**Kick-off: mini steering servo**

Drivers of 1/14 and 1/12 radio-controlled cars wear out steering servos. The spares trade we supply wants one that drops into the existing bay. It is a five-wire hobby servo: the car's board closes the position loop. We will build 200,000 a year on our own lines with our own toolroom. Tooling is therefore no obstacle, but slow fitting is: pieces should go in straight, from above or below. It is a cheap spare.

**What it must do**
- Move a 2 kg pull at the steering arm's 12 mm hole for seconds at a time, and 0.7 kg continuously.
- The trade calls this class "6 kg", meaning 0.59 N m at stall on 6 V. Aim for that, and tell us plainly what you reach.
- Turn 60 degrees in 0.15 s, unloaded on 6 V.
- Travel at least 80 degrees each way; steering uses 45.
- Survive 0.3 N m from a blocked wheel, 25 N sideways on the shaft's end, 100 N from a thumb pressing the arm on, and a 10 N tug on the lead. A sprung link in the car absorbs wheel knocks.
- Weigh no more than 20 g with the lead.
- Work in dry, dusty places and survive damp storage. Water sealing is not needed.

**What it must fit**
- Bay opening 29 by 13.5 mm, with 22 mm of depth below the mounting face. The lead leaves at the shaft's end, 10 mm or more below, with 4 mm free beyond.
- Two mounting holes, 4.5 mm across and 35 mm apart, open to the tips by 2 mm slots.
- Shaft 7.25 mm from the midpoint of the holes, its end 15 mm above the mounting face. Nothing else rises above 12.5 mm.
- Arm with a 44-tooth, 5.9 mm spline and a 2.5 mm tapping screw.
- Five-way ZH socket, 1.5 mm pitch, 80 mm of free lead. Two wires carry the reversing drive at 4.8 to 6 V. Three carry the position, as a share of 3.3 V.
- A level field on top for a 6 by 9 mm label.

The designer's answer:

**What the arm asks of the shaft**

A 2 kg pull at 12 mm is 2 × 9.81 × 0.012 = 0.24 N m. Turning 60 degrees in 0.15 s means 400 degrees/s. The bay limits the motor: I take the small N20 can, 12 mm across with 10 mm flats and 15 mm long. It gives 2.2 mN m at stall and 15,000 rpm unloaded on 6 V.

At 90 per cent efficiency a stage over four stages, 66 per cent gets through. The pull then needs at least 0.24 / (0.0022 × 0.66) = 165 : 1, and the speed allows at most 15,000 × 6 / 400 = 225 : 1. I settle on 202 : 1. That gives 0.29 N m at stall and 446 degrees/s before gear drag.

**Why "6 kg" does not fit**

With this motor, 0.59 N m would need about 410 : 1, and 60 degrees would then take 0.27 s. It would also put 0.59 / 0.00525 = 112 N on one tooth of the last wheel, well beyond what I judge a plastic tooth of this size can bear. Metal gears would carry it, but they add cost and mass and leave the speed problem unsolved. I rate the servo at what it gives and report the shortfall.

**Four stages in an 11.4 mm width**

A 13 mm case with 0.8 mm walls leaves 11.4 mm inside, so no wheel can be much over 11.2 mm across. Three equal stages would each need about 5.9 : 1. With an 8-tooth pinion that is a 47-tooth wheel, and its module would be only about 11.2 / 49 = 0.23. Four stages let the last one drop to 21 : 8 at module 0.5, so the tooth that carries most is about twice as thick.

The stages are 54 : 10, 38 : 10, 30 : 8 and 21 : 8. Module grows from 0.2 to 0.5 and working face from 0.9 to 4.3 mm. The last two stages have 25 degree flanks for thicker roots.

The second gear could idle on the output axis and save a pin. It would then stand where I want the output's lower bearing. I put it over the motor instead, on its own 1 mm pin. The first and third gears share a 1.2 mm pin in the middle.

**Tooth loads choose the plastics**

With 0.3 N m at the shaft, tooth forces run back from 57 N at the output through 24 N and 7 N to 2 N at the motor.

- **First gear:** acetal, which runs quietly at 2,800 rpm. I estimate under 50 MPa at its roots, against a yield near 65.
- **Second gear:** glass-filled PBT, because its pinion carries the 24 N.
- **Third and output gears:** glass-filled nylon, for toughness. I estimate 90 MPa at their roots, or about 100 with all play taken up, against about 110 for the moist material. That margin is thin.

The motor pinion is bought in brass. Bending in the centre pin at stall is about 600 MPa by estimate, so both pins are hardened dowels.

**Keeping side load out of the sensor**

A potentiometer gives a share of 3.3 V with no circuit board. A magnet and sensing chip would need one. The potentiometer sits on the output axis, and its 2 mm steel shaft also serves as the output's lower journal. That shaft runs in a moulded pedestal with a bore 7.55 mm high, so side load passes into the case.

Above, a 5.94 mm journal runs in a 6.04 mm bore, which leaves the nylon room to swell. A collar reaching down into the wheel brings the bearing's parallel length to 1.65 mm.

The 25 N at the shaft's end acts 5.2 mm above this bearing's middle. With the pedestal's top 4.7 mm below it, the upper bearing sees 25 × (5.2 + 4.7) / 4.7 = 53 N. Adding the tooth load in the worst direction makes at most 85 N, or 85 / (5.94 × 1.65) = 8.7 MPa. The bearings are plain and greased; their wear, like that of teeth and brushes, isn't shown and needs an endurance test.

The thumb's 100 N lands on the pedestal's top, over roughly 9 mm², at about 11 MPa. The sensor's shaft still has end clearance in the gear at that point.

**Ends of travel**

A lug 34 degrees wide hangs under the output wheel. It meets two wings of the pedestal that stand 112 degrees either side of centre, so it stops at 112 − 17 = 95 degrees. The driven range is 90 degrees and the sensor's track ends at 105, so the stops protect the track. The wings join the tower with a nominal 1.2 mm radius, because a run into the stop at full speed loads that corner hardest.

**Three case mouldings**

At 200,000 a year every plastic piece is injection moulded. The case is glass-filled PBT, which barely swells in damp and so holds the gear centres.

- **Middle case:** carries motor, sensor and both pins on one 0.8 mm deck, so one tool sets every lower axis.
- **Top cover:** carries the ears, the upper bearings and the label recess.
- **Bottom cover:** closes the motor chamber.

Four 1.4 × 22 mm screws pass up through the lower two pieces and cut their thread 3.4 mm into the top cover. Interlocking lips are meant to keep out coarse dust. There are no seals.

**The lead**

Five 28 AWG cores form a flat ribbon. Two go to the motor, with a 100 nF capacitor across its tabs, and three to the sensor. Stall draws 0.75 A through contacts rated at 1 A. A soft relief, 2.5 mm high at its neck, is squeezed into a 2.2 mm notch at the lower seam. Flanges on both sides of the wall take a tug.

**Building and opening it**

Pins are pressed in from above. The band on their seats still lets one come out 0.07 mm loose, so it must be tightened. The lead is soldered to the motor and the sensor on the bench, and all three go in from below: the sensor snaps in and the motor follows close behind, held by adhesive. The greased gears drop onto their pins. The output gear is pressed onto the sensor's flat at mid-track while a nest, with a gap for the cores, backs the sensor. The top cover goes on, and the relief, bottom cover and screws follow from below.

Removing four screws gives access to the gears. The motor is bonded and the wires are soldered, so those are not field repairs.

**Check against the brief**

The design above and the model that follows lack the sunken relief asked for below; that, the other open points above and below, and the buyer's two answers hold up the release.

- **2 kg at 12 mm:** met on 6 V by calculation with a cold motor, 0.29 against 0.24 N m; for how many seconds, as the windings heat, is to be tested. Missed by a hair on 4.8 V, where stall falls to 0.23 N m. More motor torque would eat the gears' thin root margin on 6 V, so I ask the buyer: must 2 kg move on 4.8 V too?
- **0.7 kg continuously:** a third of stall, 0.10 N m, moves 0.85 kg. Motor heating is to be tested.
- **0.59 N m:** missed, at 0.29. Twice the torque at this speed would draw 1.5 A through 1 A contacts, so I ask the buyer whether 0.29 will sell.
- **0.15 s per 60 degrees:** 0.135 s on 6 V by calculation, before gear drag; to be tested.
- **80 degrees each way:** met, 90.
- **Blocked wheel, 0.3 N m:** to be tested, because of the thin root margin.
- **25 N sideways and 100 N down:** bearing pressures are 8.7 and 11 MPa, a tenth or less of the plastics' strength. Bending in the pedestal has still to be worked out, then both loads tested.
- **10 N on the lead:** to be tested.
- **20 g:** estimated at 17 g, of which the bought parts without ribbon are 8.6 g. To be weighed.
- **Bay:** missed, because the relief keeps the servo from dropping in. The body alone fits: it is 28.2 by 13 mm and reaches 19.5 mm below the mounting face, screw heads included. The relief's top is 11.9 mm below it. Its nose stands 3 mm out from the end wall, within the room given there, so the servo has to tip in lead end first. With the relief just under the bay's edge, the tipped body spans √(27.9² + 7.5²) = 28.9 of the 29 mm, so any real edge jams it. The relief must sink into the end wall, with its nose and outer flange moved inside and a groove for the ribbon, so that the servo drops straight in. How it finds room under the sensor has still to be worked out, since a pocket for the full 3 mm would bar the sensor's way in from below.
- **Holes, shaft position and spline:** met, with 4.5 mm holes 35 mm apart, 2 mm slots, the shaft 7.25 mm from their midpoint and ending 15 mm up, and 44 teeth on 5.9 mm. The arm's 2.5 mm screw has a 2 mm pilot, 5.6 mm deep. The highest point beside the shaft is 11 mm up, against 12.5.
- **Plug and lead:** met, with about 94 mm free against 80.
- **Label:** met, in a recess 6.9 by 10.4 mm, level but for a 2.4 mm dimple that the label covers.
- **Dry, dusty use and damp storage:** to be tested.
- **Straight assembly:** met for the mechanical pieces. The soldered lead remains the slow step, and its time per servo must be settled before release. Once the sensor is in, its tabs end 3.1 mm inside the case, where an iron could scorch the walls, so the lead is soldered to the motor and sensor first.
- **Cost:** not costed.

Four more weak spots remain, the first three open. The pedestal's wall is only about 0.5 mm thick where the middle wheels pass it, and must grow if the bending sum asks for it. A full-speed run into a stop comes to an estimated 113 MPa against 130, which leaves fatigue from repeated runs to be calculated. With all play taken up, perhaps two gear sets in a hundred could drop just under continuous tooth contact at a given mesh, so the gear moulds must be precise, and the teeth or fits reworked until none does. There is no slip clutch, so the servo relies on the car's sprung link.

design.py (build123d, millimetres) builds the pieces and their assembly, and ends with product, the parts list, where each made piece names the folder of its shop programs. Its other words: bodies: what moves as one, the first standing still; joins: how the copies of a body hold; joints: a tree, each at 0 in the pose drawn; stops: copies that meet at the end of a range; couples: gears, screws, belts and cables; cables: drawn only; order: each copy with the way it comes from, and how far; show: about six seconds of the product at work; part_of: the larger machine; yearly: how many are made in a year; spec: the ratings, loads, sizes and flows of such a product; drives: what moves each axis; tools: tool points with their payload; tolerances: datums, sizes and fits that matter, by piece. Part 1 of 2:

FILE: design.py
"""Mini five-wire steering servo: a motor, four spur stages and a potentiometer in a three-piece moulded case."""

from collections import namedtuple
from math import atan, cos, degrees, hypot, pi, radians, sin, sqrt, tan

from build123d import *


# Case. x runs from the centre pin toward the cable; heights run from the upper seam, which is the mounting face.
CASE_L, CASE_W, COVER_L = 28.2, 13, 28.4
MIDDLE_H, BOTTOM_H = 13.3, 6.1
CORNER_R, EDGE_R = 0.5, 0.2
DRAFT, BOSS_DRAFT = 0.5, 1
WALL, LOWER_WALL, INSIDE_R = 0.8, 1, 0.3  # round the gears, and round the motor
LEAD_IN, MOUTH, END_PLAY = 0.2, 0.15, 0.05  # lead-ins of edges and of holes, and room under each gear
FLOAT, WHEEL_PLAY, SCALLOP_L = 0.1, 0.15, 4  # room over each gear and pin, and between tooth tips and wall
UPPER_LIP_H, END_LIP_L, LIP_PLAY = 0.9, 6, 0.06  # lips interlock at both seams
LOWER_LIP_L, LOWER_LIP_H, LOWER_LIP_T, REBATE_DEPTH = 21, 0.5, 0.47, 0.65

# Top cover
EAR_SPAN, EAR_T, EAR_R = 40.5, 1.7, 0.8
EAR_PITCH, EAR_HOLE_D, EAR_SLOT = 35, 4.5, 2  # bay of a 17 g mini servo: two holes, 35 apart
NOSE_H, SHOULDER_H, SHOULDER_X = 5.4, 7.5, -4.3
BLOCK_H, BLOCK_CHAMFER = 10.4, 0.9
BOSS_D, BOSS_H, BOSS_BLEND_R = 7.9, 10.5, 0.6
PIP_D, PIP_H, PIP_R = 2.5, 0.5, 0.45
RING_D, RING_H, RING_R = 8.7, 10.6, 0.15
PAD_FOOT_X, PAD_TOP_X, PAD_END_X, PAD_FOOT_W, PAD_TOP_W = -13.2, -12.1, -3.8, 12, 11.4
PANEL_X, PANEL_L, PANEL_W, PANEL_DEPTH, PANEL_DRAFT = -8, 6.9, 10.4, 0.3, 10
DIMPLE_X, DIMPLE_D, DIMPLE_DEPTH, DIMPLE_PIP_D = -7.1, 2.4, 0.35, 0.7
CEILING, LOW_CEILING = BLOCK_H - WALL, SHOULDER_H - PANEL_DEPTH - WALL
CEILING_CHAMFER, PAD_POCKET_L, PAD_POCKET_W = 0.5, 6, 9.4
COLLAR_D, COLLAR_H = 7.2, 0.8  # round the output gear's journal

# Case screws, cross-recessed, thread-forming
SCREW_X, SCREW_Y = 12.6, 5
HEAD_D, HEAD_H = 2.2, 0.9
SCREW_NOTCH_R, SCREW_NOTCH_H = 1.4, 0.8
SCREW_D, SCREW_L, SCREW_PITCH, THREAD_L = 1.4, 22, 0.45, 8
CROSS_D, CROSS_W, CROSS_DEPTH = 1.2, 0.3, 0.7
COLUMN_R, PASSAGE_D, PILOT_D, NOSE_PILOT_DEPTH, BLOCK_PILOT_DEPTH = 1.6, 1.6, 1.2, 4.4, 6.5
BOTTOM_Z = -MIDDLE_H - BOTTOM_H
SEAM_Z = -BOTTOM_Z - SCREW_NOTCH_H + HEAD_H  # the servo stands on its screw heads

# Gear train, from precision moulds with ground core pins; its seats, bores and journal keep the bands of the product's tolerances.
# The teeth grow coarser and wider toward the output; the two loaded stages have 25 degree flanks, and all roots are fully rounded.
MOTOR_X, SECOND_X, OUTPUT_X = -6.4, -6.65, 7.25
Gear = namedtuple("Gear", "teeth shift tip_d")
Stage = namedtuple("Stage", "module angle centres backlash pinion wheel")
STAGE_1 = Stage(0.2, 20, -MOTOR_X, 0.03, Gear(10, 0.35, 2.54), Gear(54, -0.35, 11.06))
STAGE_2 = Stage(0.28, 20, -SECOND_X, 0.04, Gear(10, 0.45, 3.56), Gear(38, -0.69, 10.8))
STAGE_3 = Stage(0.35, 25, -SECOND_X, 0.04, Gear(8, 0.2, 3.6), Gear(30, -0.2, 11.04))
STAGE_4 = Stage(0.5, 25, OUTPUT_X, 0.05, Gear(8, 0.15, 5.14), Gear(21, -0.15, 11.24))
TIP_CLEARANCE = 0.2  # in modules
RATIO_1, RATIO_2, RATIO_3, RATIO_4 = (stage.wheel.teeth / stage.pinion.teeth for stage in (STAGE_1, STAGE_2, STAGE_3, STAGE_4))
CENTRE_PIN_D, CENTRE_PIN_L, SECOND_PIN_D, SECOND_PIN_L = 1.2, 12.5, 1, 6  # hardened and ground
PIN_PRESS, PIN_SLIP, RUNNING_PLAY = 0.01, 0.02, 0.04  # on the diameter: in the deck, in the top cover, and in each running bore
SEAT_BOSS_D, WEB = 2.6, 0.75
PINION_H, PINION_BORE = 1.3, 0.98  # pressed on the motor's shaft
FIRST_WHEEL_H, FIRST_PINION_H, CUP_BORE, CUP_DEPTH = 0.9, 2.35, 3.4, 0.7
SECOND_PINION_H, DRUM_BORE, DRUM_DEPTH = 3, 6.1, 0.95
THIRD_WHEEL_H, THIRD_PINION_H = 2.45, 4.6
GATES, GATE_WELL_D, GATE_WELL_DEPTH, GATE_WELL_DRAFT, GATE_R, DRUM_GATE_R = 3, 1.2, 0.4, 15, 2.5, 3.9  # the gates' scars lie sunk, off the running faces

# Deck of the middle case
DECK_Z, CENTRE_BOSS_Z, CENTRE_SEAT_DEPTH = -1.7, -0.85, 1.2
HOOD_D, HOOD_ROOF_Z, HOOD_TOP_Z = 5.6, -0.3, 0.7
HOOD_BOSS_Z, SECOND_SEAT_DEPTH = 1.2, 1.1
PEDESTAL_D, PEDESTAL_Z, WING_Z, CHEEK_L, CHEEK_T = 4.8, 5.05, 4.9, 6.8, 0.9
BRACE_ANGLE, BRACE_Z, WING_ROOT_R = 60, 3, 1.2
CRADLE_H, CRADLE_ANGLE, POCKET_H, RIB_T, RIB_PITCH = 10, 90, 5, 0.9, 4
CRADLE_PLAY, PILOT_PLAY, POCKET_PLAY, KEYWAY_PLAY = 0.06, 0.01, 0.1, 0.02  # a side
HOOK_W, HOOK_T, HOOK_BARB, HOOK_NOSE, HOOK_PLAY = 3, 0.7, 0.4, 1.2, 0.2
HOOK_WINDOW_L, HOOK_WINDOW_W, SHUT_OFF = 1, 3, 3  # at the barbs, and the lean of the faces where the mould's halves shut
UNDER_DECK_Z = DECK_Z - WALL
WHEEL_ROOM_R = STAGE_1.wheel.tip_d / 2 + WHEEL_PLAY  # free round the centre pin, so that its gears drop straight on
CENTRE_PIN_Z, SECOND_PIN_Z = CENTRE_BOSS_Z - CENTRE_SEAT_DEPTH, HOOD_BOSS_Z - SECOND_SEAT_DEPTH
SECOND_WHEEL_H = DRUM_DEPTH + WEB
FIRST_H, SECOND_H, THIRD_H = CUP_DEPTH + WEB + FIRST_PINION_H, SECOND_WHEEL_H + SECOND_PINION_H, THIRD_WHEEL_H + THIRD_PINION_H
# Wheels that overlap stay 0.15 apart with each gear at the end of its float.
FIRST_Z = CENTRE_BOSS_Z + END_PLAY - CUP_DEPTH
SECOND_Z = HOOD_BOSS_Z + END_PLAY - DRUM_DEPTH
THIRD_Z = FIRST_Z + FIRST_H + END_PLAY
OUTPUT_Z = PEDESTAL_Z + END_PLAY

# Output gear; heights from the wheel's underside
SPLINE_D, SPLINE_ROOT_D, SPLINE_TEETH, SPLINE_H, SPLINE_EDGE_R = 5.9, 5.5, 44, 4.3, 0.5  # 44-tooth servo spline for the car's steering arm
SPLINE_TIP, SPLINE_FOOT = 0.28, 0.84  # widths of a tooth, as shares of the pitch
DISH_D, DISH_DEPTH, ARM_HOLE_MOUTH = 4.7, 0.1, 2.4
ARM_HOLE_D, ARM_HOLE_DEPTH = 2, 5.6  # pilot for the arm's 2.5 tapping screw
OUTPUT_WHEEL_H, TIP_CHAMFER = 4.3, 0.3
JOURNAL_D, JOURNAL_BORE = 5.94, 6.04  # with room for the nylon to swell
RECESS_R, RECESS_W, RECESS_DEPTH = 2.7, 1.2, 1.8
TRAVEL, OVERTRAVEL = 90, 5  # driven each way from the centre, and on from there to the stops; the sensor's track ends at 105
LUG_ANGLE, LUG_INNER_R, LUG_OUTER_R, LUG_H, LUG_CORNER_R = 34, 2.6, 4.5, 1.7, 0.9  # its inner corners clear the wings' roots
KEY_Z, KEY_PLAY, KEY_RAMP, FLAT_RELIEF, CRUSH, CRUSH_R, CRUSH_PITCH = 1.1, 0.02, 0.6, 0.1, 0.04, 0.25, 0.9
SPLINE_Z = RING_H - OUTPUT_Z + 2 * END_PLAY

# Motor, N20 can; heights from its front face
CAN_D, CAN_FLATS, CAN_L, CAN_EDGE, CAN_END_T = 12, 10, 15, 0.4, 0.8
MOTOR_BOSS_D, FRONT_BOSS_H, REAR_BOSS_H, MOTOR_SHAFT_D, MOTOR_SHAFT_L = 4, 0.6, 1, 1, 2
ROTOR_D, ROTOR_L, COMMUTATOR_D, AIR_GAP, BUSH_PLAY = 6.6, 9, 2.2, 0.2, 0.03
TAB_W, TAB_T, MOTOR_TAB_L, MOTOR_TAB_X = 1.2, 0.2, 1, 4.3
MOTOR_WIRE_Z, MOTOR_WIRE_Y, RED_RISE_X = -CAN_L - 0.55, -3.8, 3
CAP_SIZE, CAP_X, CAP_Y, CAP_R = (3, 3.6, 2.2), 9.4, 2.7, 0.2
CAP_LEAD_D, CAP_LEAD_PITCH, CAP_LEAD_R = 0.4, 2.5, 0.5

# Potentiometer; heights from its front face
POT_W, POT_H, POT_R, POT_WALL, POT_BUSH_D, POT_BUSH_H = 8, 4, 0.8, 0.8, 3.5, 1.5
POT_SHAFT_D, POT_SHOULDER, POT_FLAT, POT_FLAT_L, WIPER_D, WIPER_T = 2, 10, 1.5, 2.5, 6, 0.8
POT_TAB_X, POT_TAB_PITCH, POT_TAB_L, POT_KEY_W, POT_KEY_H = -2.8, 2.5, 2.2, 1.2, 0.8
POT_Z = UNDER_DECK_Z - POT_BUSH_H
HOOK_Z = POT_Z - POT_H - HOOK_PLAY

# Lead
CORE_D = 0.9  # 28 AWG
CORES = ("black", "#e0242c", "white", "#f58a24", "#6e2a22")
LEAD_Z = -13.7
RELIEF_NOSE_L, RELIEF_TIP_W, RELIEF_TIP_H, RELIEF_R = 2.2, 5.6, 2, 0.5
RELIEF_ROOT_W, RELIEF_ROOT_H, NECK_W, NECK_H = 6, 2.6, 5.8, 2.5
NOTCH_H = 2.2  # lower than the neck, so the case screws squeeze the relief onto the ribbon
FLANGE_W, FLANGE_H, FLANGE_T, STRAIGHT_INSIDE = 6.6, 3.6, 0.8, 3
END_WALL_X = CASE_L / 2 - MIDDLE_H * tan(radians(DRAFT))
# Free ribbon: its middle, its twist from flat, and the pitch of its cores, which part before the plug
RIBBON = [((20.8, -0.5, 5.5), 34, CORE_D), ((23.8, -1.6, 5.3), 48, CORE_D), ((29.3, -6, 4.7), 60, CORE_D), ((36.8, -13, 4.3), 70, CORE_D),
          ((39.8, -20.5, 3.9), 82, CORE_D), ((39.2, -26.2, 3.7), 90, CORE_D), ((34.5, -29.4, 3.5), 97, CORE_D), ((27, -31.8, 3.4), 105, CORE_D),
          ((17, -33.4, 3.4), 110, CORE_D), ((11, -33.2, 3.4), 110, CORE_D), ((3, -34.1, 3.7), 110, 1), ((-4.7, -33.7, 4), 102, 1.2), ((-10, -32.1, 4.4), 88, 1.35)]

# Plug, JST ZH pattern: five ways at 1.5 pitch, for the socket on the car's board
PLUG_PITCH, PLUG_L, PLUG_W, PLUG_T = 1.5, 4.4, 7.8, 2.2
PLUG_FLANGE_L, PLUG_FLANGE_W, PLUG_FLANGE_T = 0.7, 9, 2.4
PLUG_RIB_L, PLUG_RIB_W, PLUG_RIB_T, PLUG_KEY_W, PLUG_KEY_T = 3, 8.8, 1.2, 8.4, 0.7
LANCE_L, LANCE_SLOT, WINDOW_X, WINDOW_L, WINDOW_W, ENTRY_W = 2.5, 0.3, -3.8, 0.7, 1.25, 0.8
CONTACT_L, CONTACT_W, CONTACT_T, CONTACT_SUNK = 3.9, 1.05, 1.4, 0.3
BARB_H, CRIMP_L, HEADER_PIN_D = 0.3, 1.5, 0.6
PLUG_X, PLUG_Y, PLUG_LEAN = -14.6, -31.3, 19
PLUG_Z = PLUG_FLANGE_W / 2 * cos(radians(PLUG_LEAN)) + PLUG_FLANGE_T / 2 * sin(radians(PLUG_LEAN))

STANDING = (Align.CENTER, Align.CENTER, Align.MIN)
HANGING = (Align.CENTER, Align.CENTER, Align.MAX)
LEADING = (Align.MAX, Align.CENTER, Align.CENTER)
SCREWS = [(x * SCREW_X, y * SCREW_Y) for x in (-1, 1) for y in (-1, 1)]
WAYS = range(-2, 3)


def up(z, x=0):
    return Plane((x, 0, z), x_dir=(1, 0, 0), z_dir=(0, 0, 1))


def down(z, x=0):
    return Plane((x, 0, z), x_dir=(1, 0, 0), z_dir=(0, 0, -1))


def upright(x):
    return Axis((x, 0, 0), (0, 0, 1))


def polar(radius, angle):
    return radius * cos(radians(angle)), radius * sin(radians(angle))


def narrowed(size, depth):
    """What the draft leaves of a size at that depth."""
    return size - 2 * depth * tan(radians(DRAFT))


def drafted(plane, sketch, height, angle=DRAFT):
    """The sketch, laid on the plane and extruded so that it narrows by the draft angle."""
    prisms = []
    for face in sketch.faces():
        with BuildPart() as prism:
            extrude(face, amount=height, dir=(0, 0, 1))
            draft(prism.faces() - prism.faces().filter_by(Plane.XY), Plane.XY, angle)
        prisms.append(prism.solid().moved(plane.location))
    return prisms


def teeth(stage, gear, mate, turn):
    """Involute spur teeth; one arc forms each root, clear of the mate's tips. A gap is centred at the angle turn."""
    alpha, tip = radians(stage.angle), gear.tip_d / 2
    base = stage.module * gear.teeth / 2 * cos(alpha)
    root = stage.centres - mate.tip_d / 2 - TIP_CLEARANCE * stage.module
    half_gap = (pi / 2 - 2 * gear.shift * tan(alpha) + stage.backlash / stage.module / 2) / gear.teeth - tan(alpha) + alpha

    def flank(roll, side):
        return polar(base * hypot(1, roll), side * degrees(half_gap + roll - atan(roll)))

    def bottom(roll):
        """The lowest radius of the arc that leaves both flanks at that roll."""
        return base * (roll + (1 - sin(half_gap + roll)) / cos(half_gap + roll))

    start = min((k / 1000 for k in range(500)), key=lambda roll: abs(bottom(roll) - root))
    end = sqrt(((tip + stage.module / 25) / base) ** 2 - 1)
    with BuildSketch() as gap:
        with BuildLine():
            left, right = (Spline([flank(start + (end - start) * k / 5, side) for k in range(6)]) for side in (1, -1))
            Polyline(left @ 1, (tip + stage.module, 0), right @ 1)
            ThreePointArc(left @ 0, (bottom(start), 0), right @ 0)
        make_face()
    with BuildSketch() as outline:
        Circle(tip)
        with PolarLocations(0, gear.teeth, turn):
            add(gap.sketch, mode=Mode.SUBTRACT)
    return outline.sketch


def pinion_of(stage, toward):
    """With a tooth toward its wheel."""
    return teeth(stage, stage.pinion, stage.wheel, toward + 180 / stage.pinion.teeth)


def wheel_of(stage, toward):
    """With a gap toward its pinion."""
    return teeth(stage, stage.wheel, stage.pinion, toward)


def scallop(stage, depth):
    """Hollows in both side walls, where a wheel passes them; the draft leaves it its play at that depth."""
    with BuildSketch() as hollows:
        Circle(narrowed(stage.wheel.tip_d, -depth) / 2 + WHEEL_PLAY)
        Rectangle(SCALLOP_L, CASE_W, mode=Mode.INTERSECT)
    return hollows.sketch


def gate_wells(radius):
    """Wells in a gear's underside, evenly round its bore."""
    with BuildPart() as wells:
        with PolarLocations(radius, GATES):
            Cone(GATE_WELL_D / 2, GATE_WELL_D / 2 - GATE_WELL_DEPTH * tan(radians(GATE_WELL_DRAFT)), GATE_WELL_DEPTH, align=STANDING)
    return wells.part


def sector(inner, outer, start, angle):
    with BuildSketch() as piece:
        with BuildLine():
            a, b = CenterArc((0, 0), inner, start, angle), CenterArc((0, 0), outer, start, angle)
            Line(a @ 0, b @ 0)
            Line(a @ 1, b @ 1)
        make_face()
    return piece.sketch


def flatted(diameter, across):
    with BuildSketch() as key:
        Circle(diameter / 2)
        with Locations((across, 0)):
            Rectangle(diameter, diameter, mode=Mode.SUBTRACT)
    return key.sketch


def socket(diameter, depth):
    """A flat-ended hole along +z, with a lead-in at its mouth."""
    with BuildPart() as hole:
        Cylinder(diameter / 2, depth, align=STANDING)
        Cone(diameter / 2 + MOUTH, diameter / 2, MOUTH, align=STANDING)
    return hole.part


def corners(radius):
    """The four corners of the case, each rounded about its screw."""
    with BuildSketch() as four:
        with GridLocations(2 * (SCREW_X + radius), 2 * (SCREW_Y + radius), 2, 2):
            RectangleRounded(4 * radius, 4 * radius, radius)
    return four.sketch


def room(seam, depth, height, wall):
    # The inside of the case between the screw columns; it opens at the plane seam, which lies so deep
    with BuildSketch() as outline:
        Rectangle(narrowed(CASE_L, depth) - 2 * wall, narrowed(CASE_W, depth) - 2 * wall)
        add(corners(COLUMN_R), mode=Mode.SUBTRACT)
        fillet(outline.vertices().group_by(Axis.X)[0] + outline.vertices().group_by(Axis.X)[-1], INSIDE_R)
        fillet(outline.vertices().group_by(Axis.Y)[0] + outline.vertices().group_by(Axis.Y)[-1], INSIDE_R)
    return drafted(seam, outline.sketch, height)


def upper_lip(length):
    # A lip of the upper seam, which stands on the deck against a wall at x = 0
    with BuildPart() as lip:
        with BuildSketch(Plane.XZ):
            Polygon((WALL / 4, DECK_Z), (WALL / 4, 0), (-LIP_PLAY, 0), (-LIP_PLAY, UPPER_LIP_H - LEAD_IN), (-LIP_PLAY - LEAD_IN, UPPER_LIP_H),
                    (-LIP_PLAY - WALL, UPPER_LIP_H), (-LIP_PLAY - RIB_T, DECK_Z), align=None)
        extrude(amount=length / 2, both=True)
    return lip.part


def lower_lips(play):
    # The lips of the lower seam, flush with the inside; with play, their rebates
    length, width = (narrowed(size, MIDDLE_H) - 2 * LOWER_WALL for size in (CASE_L, CASE_W))
    with BuildSketch() as lips:
        with GridLocations(0, width + LOWER_LIP_T, 1, 2):
            Rectangle(LOWER_LIP_L + 2 * play, LOWER_LIP_T + 2 * play)
        with Locations((-(length + LOWER_LIP_T) / 2, 0)):
            Rectangle(LOWER_LIP_T + 2 * play, END_LIP_L + 2 * play)
    return lips.sketch


def block_outline(inset, corner):
    """The tall block over the output gear, blended into the round boss over the last pinion."""
    with BuildSketch() as outline:
        with Locations((COVER_L / 4, 0)):
            RectangleRounded(COVER_L / 2 - 2 * inset, CASE_W - 2 * inset, corner)
        Circle(BOSS_D / 2 - inset)
        fillet(outline.vertices().filter_by(lambda v: abs(v.X - inset) < EDGE_R and abs(v.Y) < BOSS_D / 2 + EDGE_R), BOSS_BLEND_R + inset)
    return outline.sketch


def cover_skin():
    """The outside of the top cover."""
    with BuildPart() as ears:
        with BuildSketch():
            RectangleRounded(EAR_SPAN, CASE_W, EAR_R)
        extrude(amount=EAR_T, taper=DRAFT)
        fillet(ears.edges().group_by(Axis.Z)[-1], EDGE_R)
        with BuildSketch():
            with GridLocations(EAR_PITCH, 0, 2, 1):
                Circle(EAR_HOLE_D / 2)
            with GridLocations(EAR_SPAN, 0, 2, 1):
                Rectangle(EAR_SPAN - EAR_PITCH, EAR_SLOT)
        extrude(amount=EAR_T, mode=Mode.SUBTRACT)
    # Level pad that stands on the slope
    with BuildPart() as pad:
        for z, x, width in ((NOSE_H, PAD_FOOT_X, PAD_FOOT_W), (SHOULDER_H, PAD_TOP_X, PAD_TOP_W)):
            with BuildSketch(up(z, (x + PAD_END_X) / 2)):
                RectangleRounded(PAD_END_X - x, width, EDGE_R)
        loft(ruled=True)
    # Tall block and round boss, chamfered all round, with the boss's flat cap
    with BuildPart() as block:
        eaves = BLOCK_H - BLOCK_CHAMFER
        lean = eaves * tan(radians(DRAFT))
        add(drafted(up(0), block_outline(0, CORNER_R), eaves))
        loft([up(eaves) * block_outline(lean, CORNER_R - lean), up(BLOCK_H) * block_outline(lean + BLOCK_CHAMFER, EDGE_R)], ruled=True)
        with BuildSketch(up(BLOCK_H)):
            Circle(BOSS_D / 2 - lean - BLOCK_CHAMFER)
        extrude(amount=BOSS_H - BLOCK_H, taper=45)
    with BuildPart() as skin:
        # Body, sloping down to the nose
        with BuildSketch():
            RectangleRounded(COVER_L, CASE_W, CORNER_R)
        extrude(amount=SHOULDER_H, taper=DRAFT)
        with BuildSketch(Plane.XZ):
            Polygon((-COVER_L / 2, NOSE_H), (SHOULDER_X, SHOULDER_H), (-COVER_L / 2, SHOULDER_H), align=None)
        extrude(amount=CASE_W, both=True, mode=Mode.SUBTRACT)
        fillet(skin.edges().filter_by(lambda e: e.bounding_box().min.Z > NOSE_H - EDGE_R and abs(e.center().X - SHOULDER_X) > EDGE_R), EDGE_R)
        add([block.part, pad.part, ears.part])
        # Domed pip over the centre pin, and low ring round the shaft
        for x, foot, top, diameter, radius in ((0, BOSS_H, BOSS_H + PIP_H, PIP_D, PIP_R), (OUTPUT_X, BLOCK_H, RING_H, RING_D, RING_R)):
            with BuildSketch(Plane.XZ) as section:
                Polygon((x, foot), (x + diameter / 2, foot), (x + diameter / 2, top), (x, top), align=None)
                fillet(section.vertices().group_by(Axis.Y)[-1].sort_by(Axis.X)[-1], radius)
            revolve(axis=upright(x))
        with BuildSketch(down(SHOULDER_H, PANEL_X)):
            RectangleRounded(PANEL_L, PANEL_W, CORNER_R)
        extrude(amount=PANEL_DEPTH, taper=PANEL_DRAFT, mode=Mode.SUBTRACT)
        floor = SHOULDER_H - PANEL_DEPTH
        with BuildSketch(Plane.XZ):
            with BuildLine():
                pip = Polyline((DIMPLE_X + DIMPLE_D / 2, floor), (DIMPLE_X, floor), (DIMPLE_X, floor - DIMPLE_DEPTH / 2),
                               (DIMPLE_X + DIMPLE_PIP_D / 3, floor - DIMPLE_DEPTH / 2), (DIMPLE_X + DIMPLE_PIP_D / 2, floor - DIMPLE_DEPTH))
                TangentArc(pip @ 1, pip @ 0, tangent=(1, 0))
            make_face()
        revolve(axis=upright(DIMPLE_X), mode=Mode.SUBTRACT)
    return skin.part


def cover_room():
    # The gear chamber in the top cover
    inner_x, inner_y, bevel = CASE_L / 2 - WALL, CASE_W / 2 - WALL, CEILING_CHAMFER
    with BuildPart() as chamber:
        add(room(up(0), 0, CEILING, WALL))
        with BuildSketch(Plane.XZ):
            Polygon((-CASE_L / 2, 0), (inner_x + bevel, 0), (inner_x + bevel, CEILING - 2 * bevel), (inner_x - bevel, CEILING), (WALL + bevel, CEILING),
                    (RIB_T, CEILING - bevel), (WALL, LOW_CEILING), (SHOULDER_X - WALL, LOW_CEILING), (-CASE_L / 2, NOSE_H - LOWER_WALL), align=None)
        extrude(amount=CASE_W, both=True, mode=Mode.INTERSECT)
        with BuildSketch(Plane.YZ):
            Polygon((-inner_y - bevel, 0), (inner_y + bevel, 0), (inner_y + bevel, CEILING - 2 * bevel), (inner_y - bevel, CEILING),
                    (-inner_y + bevel, CEILING), (-inner_y - bevel, CEILING - 2 * bevel), align=None)
        extrude(amount=CASE_L, both=True, mode=Mode.INTERSECT)
        # Hollows of the round boss and of the pad
        with BuildSketch(Plane.XZ):
            Polygon((0, 0), (BOSS_D / 2 - WALL, 0), (narrowed(BOSS_D, CEILING) / 2 - WALL, CEILING - bevel), (BOSS_D / 2 - WALL - bevel, CEILING), (0, CEILING), align=None)
        revolve(axis=Axis.Z)
        with BuildSketch(up(0, PANEL_X)):
            RectangleRounded(PAD_POCKET_L, PAD_POCKET_W, CORNER_R)
        extrude(amount=LOW_CEILING, taper=BOSS_DRAFT)
        # Scallops at the wheels of both pins
        for x, stage, top in ((0, STAGE_1, OUTPUT_Z), (SECOND_X, STAGE_2, THIRD_Z)):
            add(drafted(up(0, x), scallop(stage, top), top))
        # Round room of the output wheel
        radius, eaves = STAGE_4.wheel.tip_d / 2 + WHEEL_PLAY, CEILING - TIP_CHAMFER - END_PLAY
        with BuildSketch(Plane.XZ):
            Polygon(*[(OUTPUT_X + r, z) for r, z in ((0, 0), (narrowed(2 * radius, -eaves) / 2, 0), (radius, eaves),
                                                     (radius - CEILING + eaves, CEILING), (0, CEILING))], align=None)
        revolve(axis=upright(OUTPUT_X))
    return chamber.part


def make_top_cover():
    with BuildPart() as cover:
        add(cover_skin())
        add(cover_room(), mode=Mode.SUBTRACT)
        # Upper seats of the gear pins
        for x, pin_d, roof, mouth, end in ((0, CENTRE_PIN_D, CEILING, THIRD_Z + THIRD_H + FLOAT, CENTRE_PIN_Z + CENTRE_PIN_L),
                                           (SECOND_X, SECOND_PIN_D, LOW_CEILING, SECOND_Z + SECOND_H + FLOAT, SECOND_PIN_Z + SECOND_PIN_L)):
            with Locations((x, 0, mouth)):
                Cone(narrowed(SEAT_BOSS_D, roof) / 2, SEAT_BOSS_D / 2, roof - mouth, align=STANDING)
                add(socket(pin_d + PIN_SLIP, end - mouth + FLOAT), mode=Mode.SUBTRACT)
        # Upper bearing of the output gear, lengthened by a collar that reaches into the wheel and holds it down
        with Locations((OUTPUT_X, 0, CEILING - COLLAR_H)):
            Cone(narrowed(COLLAR_D, 2 * COLLAR_H) / 2, COLLAR_D / 2, COLLAR_H, align=STANDING)
            add(socket(JOURNAL_BORE, RING_H - CEILING + COLLAR_H), mode=Mode.SUBTRACT)
        # Screw pilots, cored deeper where the corners are tall
        for x, y in SCREWS:
            with Locations((x, y)):
                add(socket(PILOT_D, BLOCK_PILOT_DEPTH if x > 0 else NOSE_PILOT_DEPTH), mode=Mode.SUBTRACT)
    return cover.part


def hood_bore():
    # Pilot for the motor's boss, and the room of its pinion
    radius = MOTOR_BOSS_D / 2 + PILOT_PLAY
    with BuildPart() as bore:
        with BuildSketch(Plane.XZ):
            Polygon(*[(MOTOR_X + r, z) for r, z in ((0, UNDER_DECK_Z), (radius + LEAD_IN, UNDER_DECK_Z), (radius, UNDER_DECK_Z + LEAD_IN),
                                                    (radius, DECK_Z), (radius - LEAD_IN / 2, HOOD_ROOF_Z), (0, HOOD_ROOF_Z))], align=None)
        revolve(axis=upright(MOTOR_X))
    return bore.part


def motor_chamber():
    # The room under the deck, with the motor's cradle and the potentiometer's ribs left standing
    with BuildPart() as chamber:
        add(room(up(-MIDDLE_H), MIDDLE_H, MIDDLE_H + UNDER_DECK_Z, LOWER_WALL))
        with BuildSketch(mode=Mode.PRIVATE) as cradle:
            with GridLocations(RIB_PITCH, CAN_FLATS + 2 * (CRADLE_PLAY + RIB_T), 2, 2):
                Rectangle(RIB_T, 2 * RIB_T)
            with Locations((-CAN_D / 2 - CRADLE_PLAY - RIB_T, 0)):
                Rectangle(2 * RIB_T, RIB_T)
            add(sector(CAN_D / 2 + CRADLE_PLAY, CAN_D / 2 + CRADLE_PLAY + LOWER_WALL, -CRADLE_ANGLE / 2, CRADLE_ANGLE))
        add(drafted(down(UNDER_DECK_Z, MOTOR_X), cradle.sketch, CRADLE_H), mode=Mode.SUBTRACT)
        # Two ribs take the potentiometer's key between them; the third, opposite, bars it the wrong way round
        keyway, side = (POT_KEY_W + RIB_T) / 2 + KEYWAY_PLAY, POT_W / 2 + POCKET_PLAY + RIB_T
        with BuildSketch(mode=Mode.PRIVATE) as ribs:
            with Locations((-keyway, side), (keyway, side), (0, -side)):
                Rectangle(RIB_T, 2 * RIB_T)
        add(drafted(down(UNDER_DECK_Z, OUTPUT_X), ribs.sketch, POCKET_H), mode=Mode.SUBTRACT)
    return chamber.part


def hooks():
    # Two snap hooks that hold the potentiometer under the deck; they bend by 0.3, a strain of 1 per cent
    barb, tip = POT_W / 2 + POCKET_PLAY - HOOK_BARB, HOOK_Z - HOOK_NOSE
    lean = (UNDER_DECK_Z - HOOK_Z) * tan(radians(DRAFT))
    with BuildSketch() as roots:
        with GridLocations(2 * barb + HOOK_BARB + HOOK_T, 0, 2, 1):
            Rectangle(HOOK_BARB + HOOK_T + 2 * lean, HOOK_W)
    with BuildPart() as pair:
        add(drafted(down(UNDER_DECK_Z, OUTPUT_X), roots.sketch, UNDER_DECK_Z - tip))
        with BuildSketch(Plane.XZ):
            with Locations((OUTPUT_X, tip + HOOK_NOSE / 2)):
                Trapezoid(2 * (barb + HOOK_BARB + LEAD_IN), HOOK_NOSE, 55)
        extrude(amount=HOOK_W, both=True, mode=Mode.SUBTRACT)
    return pair.part


def hook_windows():
    # Windows in the deck, through which the backs of the barbs are formed
    with BuildPart() as windows:
        for side in (-1, 1):
            for z in (HOOK_Z, DECK_Z):
                lean, flare = ((z - HOOK_Z) * tan(radians(angle)) for angle in (DRAFT, SHUT_OFF))
                length = HOOK_WINDOW_L + lean + flare
                with BuildSketch(up(z, OUTPUT_X + side * (POT_W / 2 + POCKET_PLAY + lean - length / 2))):
                    Rectangle(length, HOOK_WINDOW_W + 2 * flare)
            loft(ruled=True)
    return windows.solids()


def pedestal():
    # Lower bearing of the output: a closed tower, tied to both side walls by two wings, two braces and two cheeks
    # The wings' faces are the travel stops, blended into the tower, and the cheeks lead the top cover onto the pins
    half_w, stop = narrowed(CASE_W, DECK_Z) / 2 - WALL - LIP_PLAY, TRAVEL + OVERTRAVEL + LUG_ANGLE / 2
    with BuildSketch() as tower:
        Circle(PEDESTAL_D / 2)
    with BuildSketch() as wings:
        add(sector(POT_SHAFT_D / 2, CASE_W, stop, 360 - 2 * stop))
        Rectangle(CHEEK_L, 2 * half_w, mode=Mode.INTERSECT)
        with GridLocations(0, 2 * half_w - CHEEK_T, 1, 2):
            Rectangle(CHEEK_L, CHEEK_T)
        add(tower.sketch)
        fillet(wings.vertices().filter_by(lambda v: hypot(v.X, v.Y) < LUG_INNER_R and v.X < 0), WING_ROOT_R)
    with BuildSketch() as braces:
        with PolarLocations(0, 2, -BRACE_ANGLE, 2 * BRACE_ANGLE, endpoint=True):
            Rectangle(CASE_W, RIB_T, align=(Align.MIN, Align.CENTER))
        Rectangle(CASE_W, 2 * half_w - CHEEK_T, mode=Mode.INTERSECT)
    with BuildPart() as frame:
        for outline, top in ((tower, PEDESTAL_Z), (wings, WING_Z), (braces, BRACE_Z)):
            add(drafted(up(DECK_Z, OUTPUT_X), outline.sketch, top - DECK_Z))
        add(wheel_room(), mode=Mode.SUBTRACT)
        with BuildSketch(Plane.YZ):
            with Locations((-half_w, WING_Z), (half_w, WING_Z)):
                RegularPolygon(2 * LEAD_IN, 4)
        extrude(amount=CASE_L, mode=Mode.SUBTRACT)
        with Locations((OUTPUT_X, 0, 0)), GridLocations(0, 2 * half_w, 1, 2):
            Box(CHEEK_L + LEAD_IN, CHEEK_T, -DECK_Z, align=HANGING)
    return frame.part


def wheel_room():
    # Kept free for the wheels on the centre pin
    with BuildPart() as free:
        with Locations((0, 0, DECK_Z)):
            Cone(WHEEL_ROOM_R, narrowed(2 * WHEEL_ROOM_R, DECK_Z - OUTPUT_Z) / 2, OUTPUT_Z - DECK_Z, align=STANDING)
    return free.part


def hood():
    # Hood over the motor pinion, open toward the first gear; its boss carries the second pin
    with BuildPart() as cap:
        for diameter, top in ((HOOD_D, HOOD_TOP_Z), (SEAT_BOSS_D, HOOD_BOSS_Z)):
            with BuildSketch(up(DECK_Z, SECOND_X)):
                Circle(diameter / 2)
            extrude(amount=top - DECK_Z, taper=DRAFT)
        add(wheel_room(), mode=Mode.SUBTRACT)
    return cap.part


def make_middle_case():
    with BuildPart() as case:
        with BuildSketch(mode=Mode.PRIVATE) as outline:
            RectangleRounded(CASE_L, CASE_W, CORNER_R)
        add(drafted(down(0), outline.sketch, MIDDLE_H))
        # Sunk deck, with the motor chamber under it
        add(room(down(0), 0, -DECK_Z, WALL), mode=Mode.SUBTRACT)
        add(drafted(down(0), scallop(STAGE_1, -DECK_Z), -DECK_Z), mode=Mode.SUBTRACT)
        add(motor_chamber(), mode=Mode.SUBTRACT)
        add([hood(), pedestal(), hooks()])
        add([hood_bore(), *hook_windows()], mode=Mode.SUBTRACT)
        # Boss of the centre pin, and the blind seats that both pins are pressed into
        with BuildSketch(up(DECK_Z)):
            Circle(SEAT_BOSS_D / 2)
        extrude(amount=CENTRE_BOSS_Z - DECK_Z, taper=BOSS_DRAFT)
        for x, pin_d, mouth, depth in ((0, CENTRE_PIN_D, CENTRE_BOSS_Z, CENTRE_SEAT_DEPTH), (SECOND_X, SECOND_PIN_D, HOOD_BOSS_Z, SECOND_SEAT_DEPTH)):
            with Locations(down(mouth, x)):
                add(socket(pin_d - PIN_PRESS, depth), mode=Mode.SUBTRACT)
        # The shaft runs in the whole height of the pedestal, which takes its side load before it can reach the potentiometer
        with Locations(up(UNDER_DECK_Z, OUTPUT_X)):
            add(socket(POT_SHAFT_D + RUNNING_PLAY, PEDESTAL_Z - UNDER_DECK_Z), mode=Mode.SUBTRACT)
        # Lips that rise into the ends of the top cover
        with PolarLocations(CASE_L / 2 - WALL, 2):
            add(upper_lip(END_LIP_L))
        # Rebates of the lower seam, and the notch of the cable relief
        extrude(up(-MIDDLE_H) * lower_lips(LIP_PLAY), amount=REBATE_DEPTH, mode=Mode.SUBTRACT)
        with Locations((END_WALL_X, 0, LEAD_Z)):
            Box(3 * LOWER_WALL, NECK_W, NOTCH_H, mode=Mode.SUBTRACT)
        # Screw passages, cored from both ends
        for end in (down(0), up(-MIDDLE_H)):
            with Locations(end), Locations(SCREWS):
                Cone(narrowed(PASSAGE_D, -MIDDLE_H / 2) / 2, PASSAGE_D / 2, MIDDLE_H / 2, align=STANDING, mode=Mode.SUBTRACT)
    return case.part


def make_bottom_cover():
    """Its origin lies in the lower seam."""
    seat = SCREW_NOTCH_H - BOTTOM_H
    # The inside, with a pad over each relieved corner
    with BuildPart() as hollow:
        add(room(down(0), MIDDLE_H, BOTTOM_H - WALL, LOWER_WALL))
        extrude(up(-BOTTOM_H) * corners(SCREW_NOTCH_R + WALL), amount=SCREW_NOTCH_H + WALL, mode=Mode.SUBTRACT)
    with BuildPart() as tray:
        with BuildSketch(mode=Mode.PRIVATE) as outline:
            RectangleRounded(narrowed(CASE_L, MIDDLE_H), narrowed(CASE_W, MIDDLE_H), narrowed(2 * CORNER_R, MIDDLE_H) / 2)
        add(drafted(down(0), outline.sketch, BOTTOM_H))
        fillet(tray.edges().group_by(Axis.Z)[0], EDGE_R)
        add(hollow.part, mode=Mode.SUBTRACT)
        # Relieved corners for the screw heads
        extrude(up(-BOTTOM_H) * corners(SCREW_NOTCH_R), amount=SCREW_NOTCH_H, mode=Mode.SUBTRACT)
        with Locations(down(0)), Locations(SCREWS):
            Cone(narrowed(PASSAGE_D, seat) / 2, PASSAGE_D / 2, -seat, align=STANDING, mode=Mode.SUBTRACT)
        # Lips, and the notch of the cable relief
        extrude(lower_lips(0), amount=LOWER_LIP_H)
        with Locations((END_WALL_X, 0, LEAD_Z + MIDDLE_H)):
            Box(3 * LOWER_WALL, NECK_W, NOTCH_H, mode=Mode.SUBTRACT)
    return tray.part


def make_motor_pinion():
    # The usual brass pinion of a 1 mm motor shaft
    with BuildPart() as pinion:
        extrude(pinion_of(STAGE_1, 0), amount=PINION_H)
        add(socket(PINION_BORE, PINION_H), mode=Mode.SUBTRACT)
    return pinion.part


def make_first_gear():
    # Low on the centre pin; its cup covers the pin's boss
    with BuildPart() as gear:
        extrude(wheel_of(STAGE_1, 180), amount=FIRST_WHEEL_H)
        with BuildSketch(up(FIRST_WHEEL_H)):
            Circle(CUP_BORE / 2 + WALL)
        extrude(amount=CUP_DEPTH + WEB - FIRST_WHEEL_H, taper=BOSS_DRAFT)
        fillet(gear.edges().group_by(Axis.Z)[-1], INSIDE_R)
        with BuildSketch():
            Circle(CUP_BORE / 2)
        extrude(amount=CUP_DEPTH, taper=BOSS_DRAFT, mode=Mode.SUBTRACT)
        fillet(gear.edges().filter_by(lambda e: abs(e.center().Z - CUP_DEPTH) < END_PLAY and e.is_closed), EDGE_R)
        extrude(up(CUP_DEPTH + WEB) * pinion_of(STAGE_2, 180), amount=FIRST_PINION_H)
        with Locations((0, 0, CUP_DEPTH)):
            add(socket(CENTRE_PIN_D + RUNNING_PLAY, FIRST_H - CUP_DEPTH), mode=Mode.SUBTRACT)
        add(gate_wells(GATE_R), mode=Mode.SUBTRACT)
    return gear.part


def make_second_gear():
    # On the second pin; its hollow drum covers the hood
    with BuildPart() as gear:
        extrude(wheel_of(STAGE_2, 0), amount=SECOND_WHEEL_H)
        with BuildSketch():
            Circle(DRUM_BORE / 2)
        extrude(amount=DRUM_DEPTH, taper=BOSS_DRAFT, mode=Mode.SUBTRACT)
        fillet(gear.edges().filter_by(lambda e: abs(e.center().Z - DRUM_DEPTH) < END_PLAY and e.is_closed), EDGE_R)
        extrude(up(SECOND_WHEEL_H) * pinion_of(STAGE_3, 0), amount=SECOND_PINION_H)
        with Locations((0, 0, DRUM_DEPTH)):
            add(socket(SECOND_PIN_D + RUNNING_PLAY, SECOND_H - DRUM_DEPTH), mode=Mode.SUBTRACT)
        add(gate_wells(DRUM_GATE_R), mode=Mode.SUBTRACT)
    return gear.part


def make_third_gear():
    # High on the centre pin, where it rides on the first gear's pinion
    with BuildPart() as gear:
        extrude(wheel_of(STAGE_3, 180), amount=THIRD_WHEEL_H)
        extrude(up(THIRD_WHEEL_H) * pinion_of(STAGE_4, 0), amount=THIRD_PINION_H)
        add(socket(CENTRE_PIN_D + RUNNING_PLAY, THIRD_H), mode=Mode.SUBTRACT)
        add(gate_wells(GATE_R), mode=Mode.SUBTRACT)
    return gear.part


def make_output_gear():
    top = SPLINE_Z + SPLINE_H
    tooth = ((SPLINE_ROOT_D, -SPLINE_FOOT), (SPLINE_D, -SPLINE_TIP), (SPLINE_D, SPLINE_TIP), (SPLINE_ROOT_D, SPLINE_FOOT))
    with BuildPart() as gear:
        # Fine straight spline, rounded at its end
        with BuildSketch(up(SPLINE_Z)):
            Polygon(*[polar(d / 2, 360 * (k + share / 2) / SPLINE_TEETH) for k in range(SPLINE_TEETH) for d, share in tooth], align=None)
        extrude(amount=SPLINE_H)
        with BuildSketch(Plane.XZ) as blank:
            Polygon((0, 0), (JOURNAL_D / 2, 0), (JOURNAL_D / 2, top), (0, top), align=None)
            fillet(blank.vertices().group_by(Axis.Y)[-1].sort_by(Axis.X)[-1], SPLINE_EDGE_R)
        revolve(axis=Axis.Z, mode=Mode.INTERSECT)
        # Shallow dish in the end, round the hole for the arm's screw
        with Locations(down(top)):
            Cone(DISH_D / 2, DISH_D / 2 - DISH_DEPTH, DISH_DEPTH, align=STANDING, mode=Mode.SUBTRACT)
        # Wheel, with its tips chamfered under the cover's edge and a groove for the cover's collar
        extrude(wheel_of(STAGE_4, 180), amount=OUTPUT_WHEEL_H)
        with BuildSketch(Plane.XZ):
            with Locations((STAGE_4.wheel.tip_d / 2 + TIP_CHAMFER, OUTPUT_WHEEL_H)):
                RegularPolygon(2 * TIP_CHAMFER, 4)
        revolve(axis=Axis.Z, mode=Mode.SUBTRACT)
        with BuildSketch(down(OUTPUT_WHEEL_H)):
            Circle(COLLAR_D / 2 + WHEEL_PLAY)
        extrude(amount=OUTPUT_Z + OUTPUT_WHEEL_H - (CEILING - COLLAR_H - FLOAT), taper=BOSS_DRAFT, mode=Mode.SUBTRACT)
        Cylinder(JOURNAL_D / 2, SPLINE_Z, align=STANDING)
        # Stop lug under the wheel, rounded at its root, and a recess to both sides of it that evens the walls
        with BuildSketch() as lug:
            add(sector(LUG_INNER_R, LUG_OUTER_R, -LUG_ANGLE / 2, LUG_ANGLE))
            fillet(lug.vertices().group_by(Axis.X)[0], LUG_CORNER_R)
        extrude(amount=LUG_H, dir=(0, 0, -1))
        fillet(gear.edges().filter_by(lambda e: abs(e.center().Z) < END_PLAY and e.center().length < LUG_OUTER_R - EDGE_R), EDGE_R)
        with BuildSketch(Plane.XZ.rotated((0, 0, LUG_ANGLE))) as recess:
            with Locations((RECESS_R, RECESS_DEPTH / 2)):
                Trapezoid(RECESS_W, RECESS_DEPTH, 90 - BOSS_DRAFT)
            fillet(recess.vertices().group_by(Axis.Y)[-1], INSIDE_R)
        revolve(axis=Axis.Z, revolution_arc=360 - 2 * LUG_ANGLE, mode=Mode.SUBTRACT)
        # Keyed bore for the shaft; two crush ribs on its flat, behind a ramp, take out the lost motion
        bore = POT_SHAFT_D + KEY_PLAY
        add(socket(bore, KEY_Z), mode=Mode.SUBTRACT)
        with BuildSketch(up(KEY_Z)):
            add(flatted(bore, POT_FLAT + FLAT_RELIEF + KEY_PLAY / 2))
            with Locations((POT_FLAT - POT_SHAFT_D / 2 - CRUSH + CRUSH_R, 0)), GridLocations(0, CRUSH_PITCH, 1, 2):
                Circle(CRUSH_R, mode=Mode.SUBTRACT)
        extrude(amount=POT_FLAT_L, mode=Mode.SUBTRACT)
        with Locations((0, 0, KEY_Z)):
            Cone(bore / 2, bore / 2 - KEY_RAMP, KEY_RAMP, align=STANDING, mode=Mode.SUBTRACT)
        with Locations((0, 0, top - DISH_DEPTH)):
            CounterSinkHole(ARM_HOLE_D / 2, ARM_HOLE_MOUTH / 2, ARM_HOLE_DEPTH, 90)
    return gear.part


def make_cable_relief():
    """Its origin lies in the outer face of the end wall."""
    with BuildPart() as relief:
        # A flange on each side of the wall, and the neck that the two case pieces trap
        for x in (END_PLAY / 2, -LOWER_WALL - FLANGE_T - END_PLAY / 2):
            with BuildSketch(Plane.YZ.offset(x)):
                RectangleRounded(FLANGE_W, FLANGE_H, RELIEF_R)
            extrude(amount=FLANGE_T)
        with BuildSketch(Plane.YZ.offset(-LOWER_WALL - END_PLAY)):
            RectangleRounded(NECK_W, NECK_H, EDGE_R)
        extrude(amount=LOWER_WALL + FLANGE_T)
        # Tapered nose, and the slot that grips the ribbon
        for x, width, height in ((FLANGE_T, RELIEF_ROOT_W, RELIEF_ROOT_H), (FLANGE_T + RELIEF_NOSE_L, RELIEF_TIP_W, RELIEF_TIP_H)):
            with BuildSketch(Plane.YZ.offset(x)):
                RectangleRounded(width, height, RELIEF_R)
        loft()
        with BuildSketch(Plane.YZ):
            SlotOverall(len(CORES) * CORE_D, CORE_D)
        extrude(amount=FLANGE_T + RELIEF_NOSE_L, both=True, mode=Mode.SUBTRACT)
    return relief.part


def make_motor_can():
    # Can with its magnets, end cap and two solder tabs
    with BuildPart() as can:
        with BuildSketch():
            Circle(CAN_D / 2)
            Rectangle(CAN_D, CAN_FLATS, mode=Mode.INTERSECT)
        extrude(amount=-CAN_L)
        chamfer(can.edges().group_by(Axis.Z)[-1], CAN_EDGE)
        Cylinder(MOTOR_BOSS_D / 2, FRONT_BOSS_H, align=STANDING)
        with Locations((0, 0, -CAN_L)):
            Cylinder(MOTOR_BOSS_D / 2, REAR_BOSS_H, align=HANGING)
            with GridLocations(2 * MOTOR_TAB_X, 0, 2, 1):
                Box(TAB_T, TAB_W, MOTOR_TAB_L, align=HANGING)
        # Room of the rotor, and its two bushes
        with Locations((0, 0, -CAN_END_T)):
            Cylinder(ROTOR_D / 2 + AIR_GAP, CAN_L - 2 * CAN_END_T, align=HANGING, mode=Mode.SUBTRACT)
        with Locations((0, 0, FRONT_BOSS_H)):
            Cylinder((MOTOR_SHAFT_D + BUSH_PLAY) / 2, FRONT_BOSS_H + CAN_L + REAR_BOSS_H / 2, align=HANGING, mode=Mode.SUBTRACT)
    return can.part


def make_motor_rotor():
    # Shaft, commutator and wound stack
    with BuildPart() as rotor:
        with Locations((0, 0, MOTOR_SHAFT_L)):
            Cylinder(MOTOR_SHAFT_D / 2, MOTOR_SHAFT_L + CAN_L + REAR_BOSS_H / 2 - END_PLAY, align=HANGING)
        chamfer(rotor.edges().group_by(Axis.Z)[-1], LEAD_IN / 2)
        with Locations((0, 0, -CAN_END_T - END_PLAY)):
            Cylinder(COMMUTATOR_D / 2, CAN_L - 2 * CAN_END_T - 2 * END_PLAY, align=HANGING)
        with Locations((0, 0, -2 * CAN_END_T)):
            Cylinder(ROTOR_D / 2, ROTOR_L, align=HANGING)
    return rotor.part


def make_capacitor():
    # One lead lies on each motor tab; the origin is on the motor's axis, level with the leads
    with BuildPart() as capacitor:
        with Locations((CAP_X, CAP_Y, -CAP_LEAD_D)):
            Box(*CAP_SIZE, align=STANDING)
        fillet(capacitor.edges(), CAP_R)
        for side in (-1, 1):
            x, y = side * (MOTOR_TAB_X - (TAB_T + CAP_LEAD_D) / 2), CAP_Y - side * CAP_LEAD_PITCH / 2
            with BuildLine() as lead:
                FilletPolyline((CAP_X, y), (x, y), (x, -TAB_W / 2), radius=CAP_LEAD_R)
            with BuildSketch(Plane((CAP_X, y, 0), z_dir=(-1, 0, 0))):
                Circle(CAP_LEAD_D / 2)
            sweep(path=lead.wire())
    return capacitor.part


def make_potentiometer_body():
    # Square body with its bush, locating key and three solder tabs
    with BuildPart() as body:
        with BuildSketch():
            RectangleRounded(POT_W, POT_W, POT_R)
            with Locations((0, -POT_W / 2)):
                Rectangle(POT_KEY_W, 2 * POT_KEY_H)
        extrude(amount=-POT_H)
        chamfer(body.edges().group_by(Axis.Z)[-1], LEAD_IN)
        Cylinder(POT_BUSH_D / 2, POT_BUSH_H, align=STANDING)
        with Locations((POT_TAB_X, 0, -POT_H)), GridLocations(0, POT_TAB_PITCH, 1, 3):
            Box(TAB_T, TAB_W, POT_TAB_L, align=HANGING)
        with Locations((0, 0, POT_BUSH_H)):
            Cylinder((POT_SHAFT_D + BUSH_PLAY) / 2, POT_BUSH_H + POT_H - POT_WALL, align=HANGING, mode=Mode.SUBTRACT)
        with Locations((0, 0, -POT_H / 2)):
            Cylinder(POT_W / 2 - POT_WALL, WIPER_T + 2 * END_PLAY, mode=Mode.SUBTRACT)
    return body.part

def make_potentiometer_shaft():
    # Flatted steel shaft with the wiper's carrier; it is also the output gear's lower journal
    foot = -POT_H + POT_WALL + END_PLAY
    with BuildPart() as shaft:
        with Locations((0, 0, foot)):
            Cylinder(POT_SHAFT_D / 2, POT_SHOULDER - foot, align=STANDING)
        extrude(up(POT_SHOULDER) * flatted(POT_SHAFT_D, POT_FLAT), amount=POT_FLAT_L)
        chamfer(shaft.edges().group_by(Axis.Z)[-1], LEAD_IN)
        with Locations((0, 0, -POT_H / 2)):
            Cylinder(WIPER_D / 2, WIPER_T)
    return shaft.part


def dowel(diameter, length):
    with BuildPart() as pin:
        Cylinder(diameter / 2, length, align=STANDING)
        chamfer(pin.edges().filter_by(GeomType.CIRCLE), LEAD_IN / 2)
    return pin.part


def make_centre_pin():
    return dowel(CENTRE_PIN_D, CENTRE_PIN_L)


def make_second_pin():
    return dowel(SECOND_PIN_D, SECOND_PIN_L)


def make_case_screw():
    with BuildPart() as screw:
        Cylinder(HEAD_D / 2, HEAD_H, align=STANDING)
        fillet(screw.edges().group_by(Axis.Z)[-1], HEAD_H / 2)
        Cylinder(SCREW_D / 2, SCREW_L, align=HANGING)
        chamfer(screw.edges().group_by(Axis.Z)[0], LEAD_IN)
        for plane in (Plane.XZ, Plane.YZ):
            with BuildSketch(plane):
                Polygon((-CROSS_D / 2, HEAD_H), (-CROSS_W, HEAD_H - CROSS_DEPTH), (CROSS_W, HEAD_H - CROSS_DEPTH), (CROSS_D / 2, HEAD_H), align=None)
            extrude(amount=CROSS_W / 2, both=True, mode=Mode.SUBTRACT)
    return screw.part


def make_plug_housing():
    """Its origin lies in the face where the cores enter; the row runs along z."""
    face = -PLUG_T / 2
    with BuildPart() as housing:
        Box(PLUG_L, PLUG_T, PLUG_W, align=LEADING)
        # Pull flange, grip ribs, and the off-centre keys that let it in one way only
        Box(PLUG_FLANGE_L, PLUG_FLANGE_T, PLUG_FLANGE_W, align=LEADING)
        Box(PLUG_RIB_L, PLUG_RIB_T, PLUG_RIB_W, align=LEADING)
        with Locations((0, (PLUG_T - PLUG_KEY_T) / 2, 0)):
            Box(PLUG_L, PLUG_KEY_T, PLUG_KEY_W, align=LEADING)
        # Five cavities, each with an entry for the header's pin and a window at the tip of its lance
        with Locations([(0, 0, way * PLUG_PITCH) for way in WAYS]):
            Box(CONTACT_SUNK + CONTACT_L, CONTACT_T, CONTACT_W, align=LEADING, mode=Mode.SUBTRACT)
            Box(PLUG_L, ENTRY_W, ENTRY_W, align=LEADING, mode=Mode.SUBTRACT)
            with Locations((WINDOW_X, face, 0)):
                Box(WINDOW_L, PLUG_T - CONTACT_T, WINDOW_W, mode=Mode.SUBTRACT)
        # Slots between the lances
        with Locations([(WINDOW_X + LANCE_L / 2, face, (k - len(WAYS) / 2) * PLUG_PITCH) for k in range(len(WAYS) + 1)]):
            Box(LANCE_L, PLUG_T - CONTACT_T, LANCE_SLOT, mode=Mode.SUBTRACT)
    return housing.part


def make_contact():
    with BuildPart() as contact:
        with Locations((-CONTACT_SUNK, 0, 0)):
            Box(CONTACT_L, CONTACT_T, CONTACT_W, align=LEADING)
        # Barb behind the lance
        with Locations((WINDOW_X + WINDOW_L / 4, -CONTACT_T / 2, 0)):
            Box(WINDOW_L / 2, 2 * BARB_H, CONTACT_W / 2)
        # Socket for the header's pin, and crimp barrel
        with BuildSketch(Plane.YZ.offset(-PLUG_L)):
            Circle(HEADER_PIN_D / 2)
        extrude(amount=PLUG_L / 2, mode=Mode.SUBTRACT)
        with BuildSketch(Plane.YZ):
            Circle(CORE_D / 2)
        extrude(amount=-CRIMP_L, mode=Mode.SUBTRACT)
    return contact.part


def at(x, z, y=0):
    """A place in the product, from a height above the upper seam."""
    return Location((x, y, SEAM_Z + z))


PLUG_PLACE = Location((PLUG_X, PLUG_Y, PLUG_Z), (-PLUG_LEAN, 0, 0))


def core_route(way):
    """One core of the ribbon, from its solder tab through the relief to its contact: points and directions."""
    y, z, along, back = way * CORE_D, SEAM_Z + LEAD_Z, (1, 0, 0), (-1, 0, 0)
    low, tip_x = SEAM_Z + UNDER_DECK_Z + MOTOR_WIRE_Z, END_WALL_X + FLANGE_T + RELIEF_NOSE_L
    if way == -2:  # black: along the floor, round the rear boss to the motor's far tab
        inside = [((MOTOR_X - MOTOR_TAB_X, -TAB_W / 2, low), (0, -1, 0)), ((MOTOR_X - 1, MOTOR_WIRE_Y, low), along), ((0, (MOTOR_WIRE_Y + y) / 2, low), along)]
    elif way == -1:  # red: the motor's near tab
        inside = [((MOTOR_X + MOTOR_TAB_X + TAB_T / 2, 0, low), along), ((RED_RISE_X, y, low), along)]
    else:  # white, orange, brown: the potentiometer's track end, wiper and track end
        inside = [((OUTPUT_X + POT_TAB_X, (way - 1) * POT_TAB_PITCH, SEAM_Z + POT_Z - POT_H - POT_TAB_L), (0, 0, -1))]
    relief = [((END_WALL_X - STRAIGHT_INSIDE, y, z), along), ((tip_x, y, z), along)]
    mouth, crimp = ((PLUG_PLACE * Pos(x, 0, -way * PLUG_PITCH)).position for x in (0, -CRIMP_L))
    middles = [Vector(tip_x, 0, z), *(Vector(middle) for middle, twist, pitch in RIBBON), PLUG_PLACE.position]
    free = [Vector(tip_x, y, z)]
    for before, after, (middle, twist, pitch) in zip(middles, middles[2:], RIBBON):
        left = Vector(0, 0, 1).cross(after - before).normalized()
        free.append(Vector(middle) + (left * cos(radians(twist)) - Vector(0, 0, sin(radians(twist)))) * way * pitch)
    free.append(mouth)
    curl = [(p, ((p - a).normalized() + (b - p).normalized()).normalized()) for a, p, b in zip(free, free[1:], free[2:])]
    return [["frame", [round(v, 2) for v in p], [round(v, 2) for v in d]] for p, d in inside + relief + curl + [(mouth, back), (crimp, back)]]


if __name__ == "__main__":
    case_screw, contact = make_case_screw(), make_contact()
    assembly = Compound(children=[
        at(0, 0) * make_middle_case(),  # Middle case-1
        at(0, 0) * make_top_cover(),  # Top cover-1
        at(0, -MIDDLE_H) * make_bottom_cover(),  # Bottom cover-1
        at(OUTPUT_X, OUTPUT_Z) * make_output_gear(),  # Output gear-1
        at(0, THIRD_Z) * make_third_gear(),  # Third gear-1
        at(SECOND_X, SECOND_Z) * make_second_gear(),  # Second gear-1
        at(0, FIRST_Z) * make_first_gear(),  # First gear-1
        at(MOTOR_X, UNDER_DECK_Z + MOTOR_SHAFT_L - PINION_H) * make_motor_pinion(),  # Motor pinion-1
        at(0, CENTRE_PIN_Z) * make_centre_pin(),  # Centre pin-1
        at(SECOND_X, SECOND_PIN_Z) * make_second_pin(),  # Second pin-1
        at(MOTOR_X, UNDER_DECK_Z) * make_motor_can(),  # Motor can-1
        at(MOTOR_X, UNDER_DECK_Z) * make_motor_rotor(),  # Motor rotor-1
        at(MOTOR_X, UNDER_DECK_Z + MOTOR_WIRE_Z) * make_capacitor(),  # Capacitor-1
        at(OUTPUT_X, POT_Z) * make_potentiometer_body(),  # Potentiometer body-1
        at(OUTPUT_X, POT_Z) * make_potentiometer_shaft(),  # Potentiometer shaft-1
        at(END_WALL_X, LEAD_Z) * make_cable_relief(),  # Cable relief-1
        *[at(x, BOTTOM_Z + SCREW_NOTCH_H, y) * Rot(180, 0, 0) * case_screw for x, y in SCREWS],  # Case screw
        PLUG_PLACE * make_plug_housing(),  # Plug housing-1
        *[PLUG_PLACE * Pos(0, 0, -way * PLUG_PITCH) * contact for way in WAYS],  # Contact
    ])

# Drive: 2.2 mN m at stall and 15,000 rpm unloaded on 6 V, through 202 : 1 at 0.9 a stage.
# At stall the roots of the last two stages see 85 to 90 MPa, notch included, or about 100 with all play taken up, against 110 for moist PA6-GF30;
# the acetal teeth see 34 to 47 against 65. Running, it is a third of that. Knocks from the wheels end in the car's servo saver.
MOTOR_STALL, MOTOR_RPM, STAGE_EFFICIENCY = 0.0022, 15000, 0.9
RATIO = RATIO_1 * RATIO_2 * RATIO_3 * RATIO_4
STALL = round(MOTOR_STALL * RATIO * STAGE_EFFICIENCY ** 4, 2)
MOTOR = "brushed DC motor N20, 6 V, 0.75 A and 2.2 mN m at stall, 15000 rpm"
POTENTIOMETER = "servo potentiometer 5 kOhm linear, 210 degrees, 2 mm flatted steel shaft"
PINION = f"brass motor pinion, module {STAGE_1.module}, {STAGE_1.pinion.teeth} teeth, press fit on a {MOTOR_SHAFT_D} mm shaft"
PIN = "hardened and ground dowel pin"
PLUG = "plug JST ZH, 5 ways at 1.5 pitch, 50 V 1 A, with crimp contacts"  # the contacts are bought apart, crimped, then latched in
CONTACTS, CASE_SCREWS = [f"Contact-{k + 1}" for k in range(len(CORES))], [f"Case screw-{k + 1}" for k in range(len(SCREWS))]
SPLINE_END = [OUTPUT_X, 0, SEAM_Z + OUTPUT_Z + SPLINE_Z + SPLINE_H]
ARM_R = 12  # the link's hole in the car's steering arm
# Bands of the train's fits, under and over the size as drawn, and a point in each bore that carries an axis
PIN_BAND, DECK_BAND, BORE_BAND, JOURNAL_BAND = [-0.025, 0.04], [-0.02, 0.08], [-0.02, 0.06], [-0.06, 0.02]
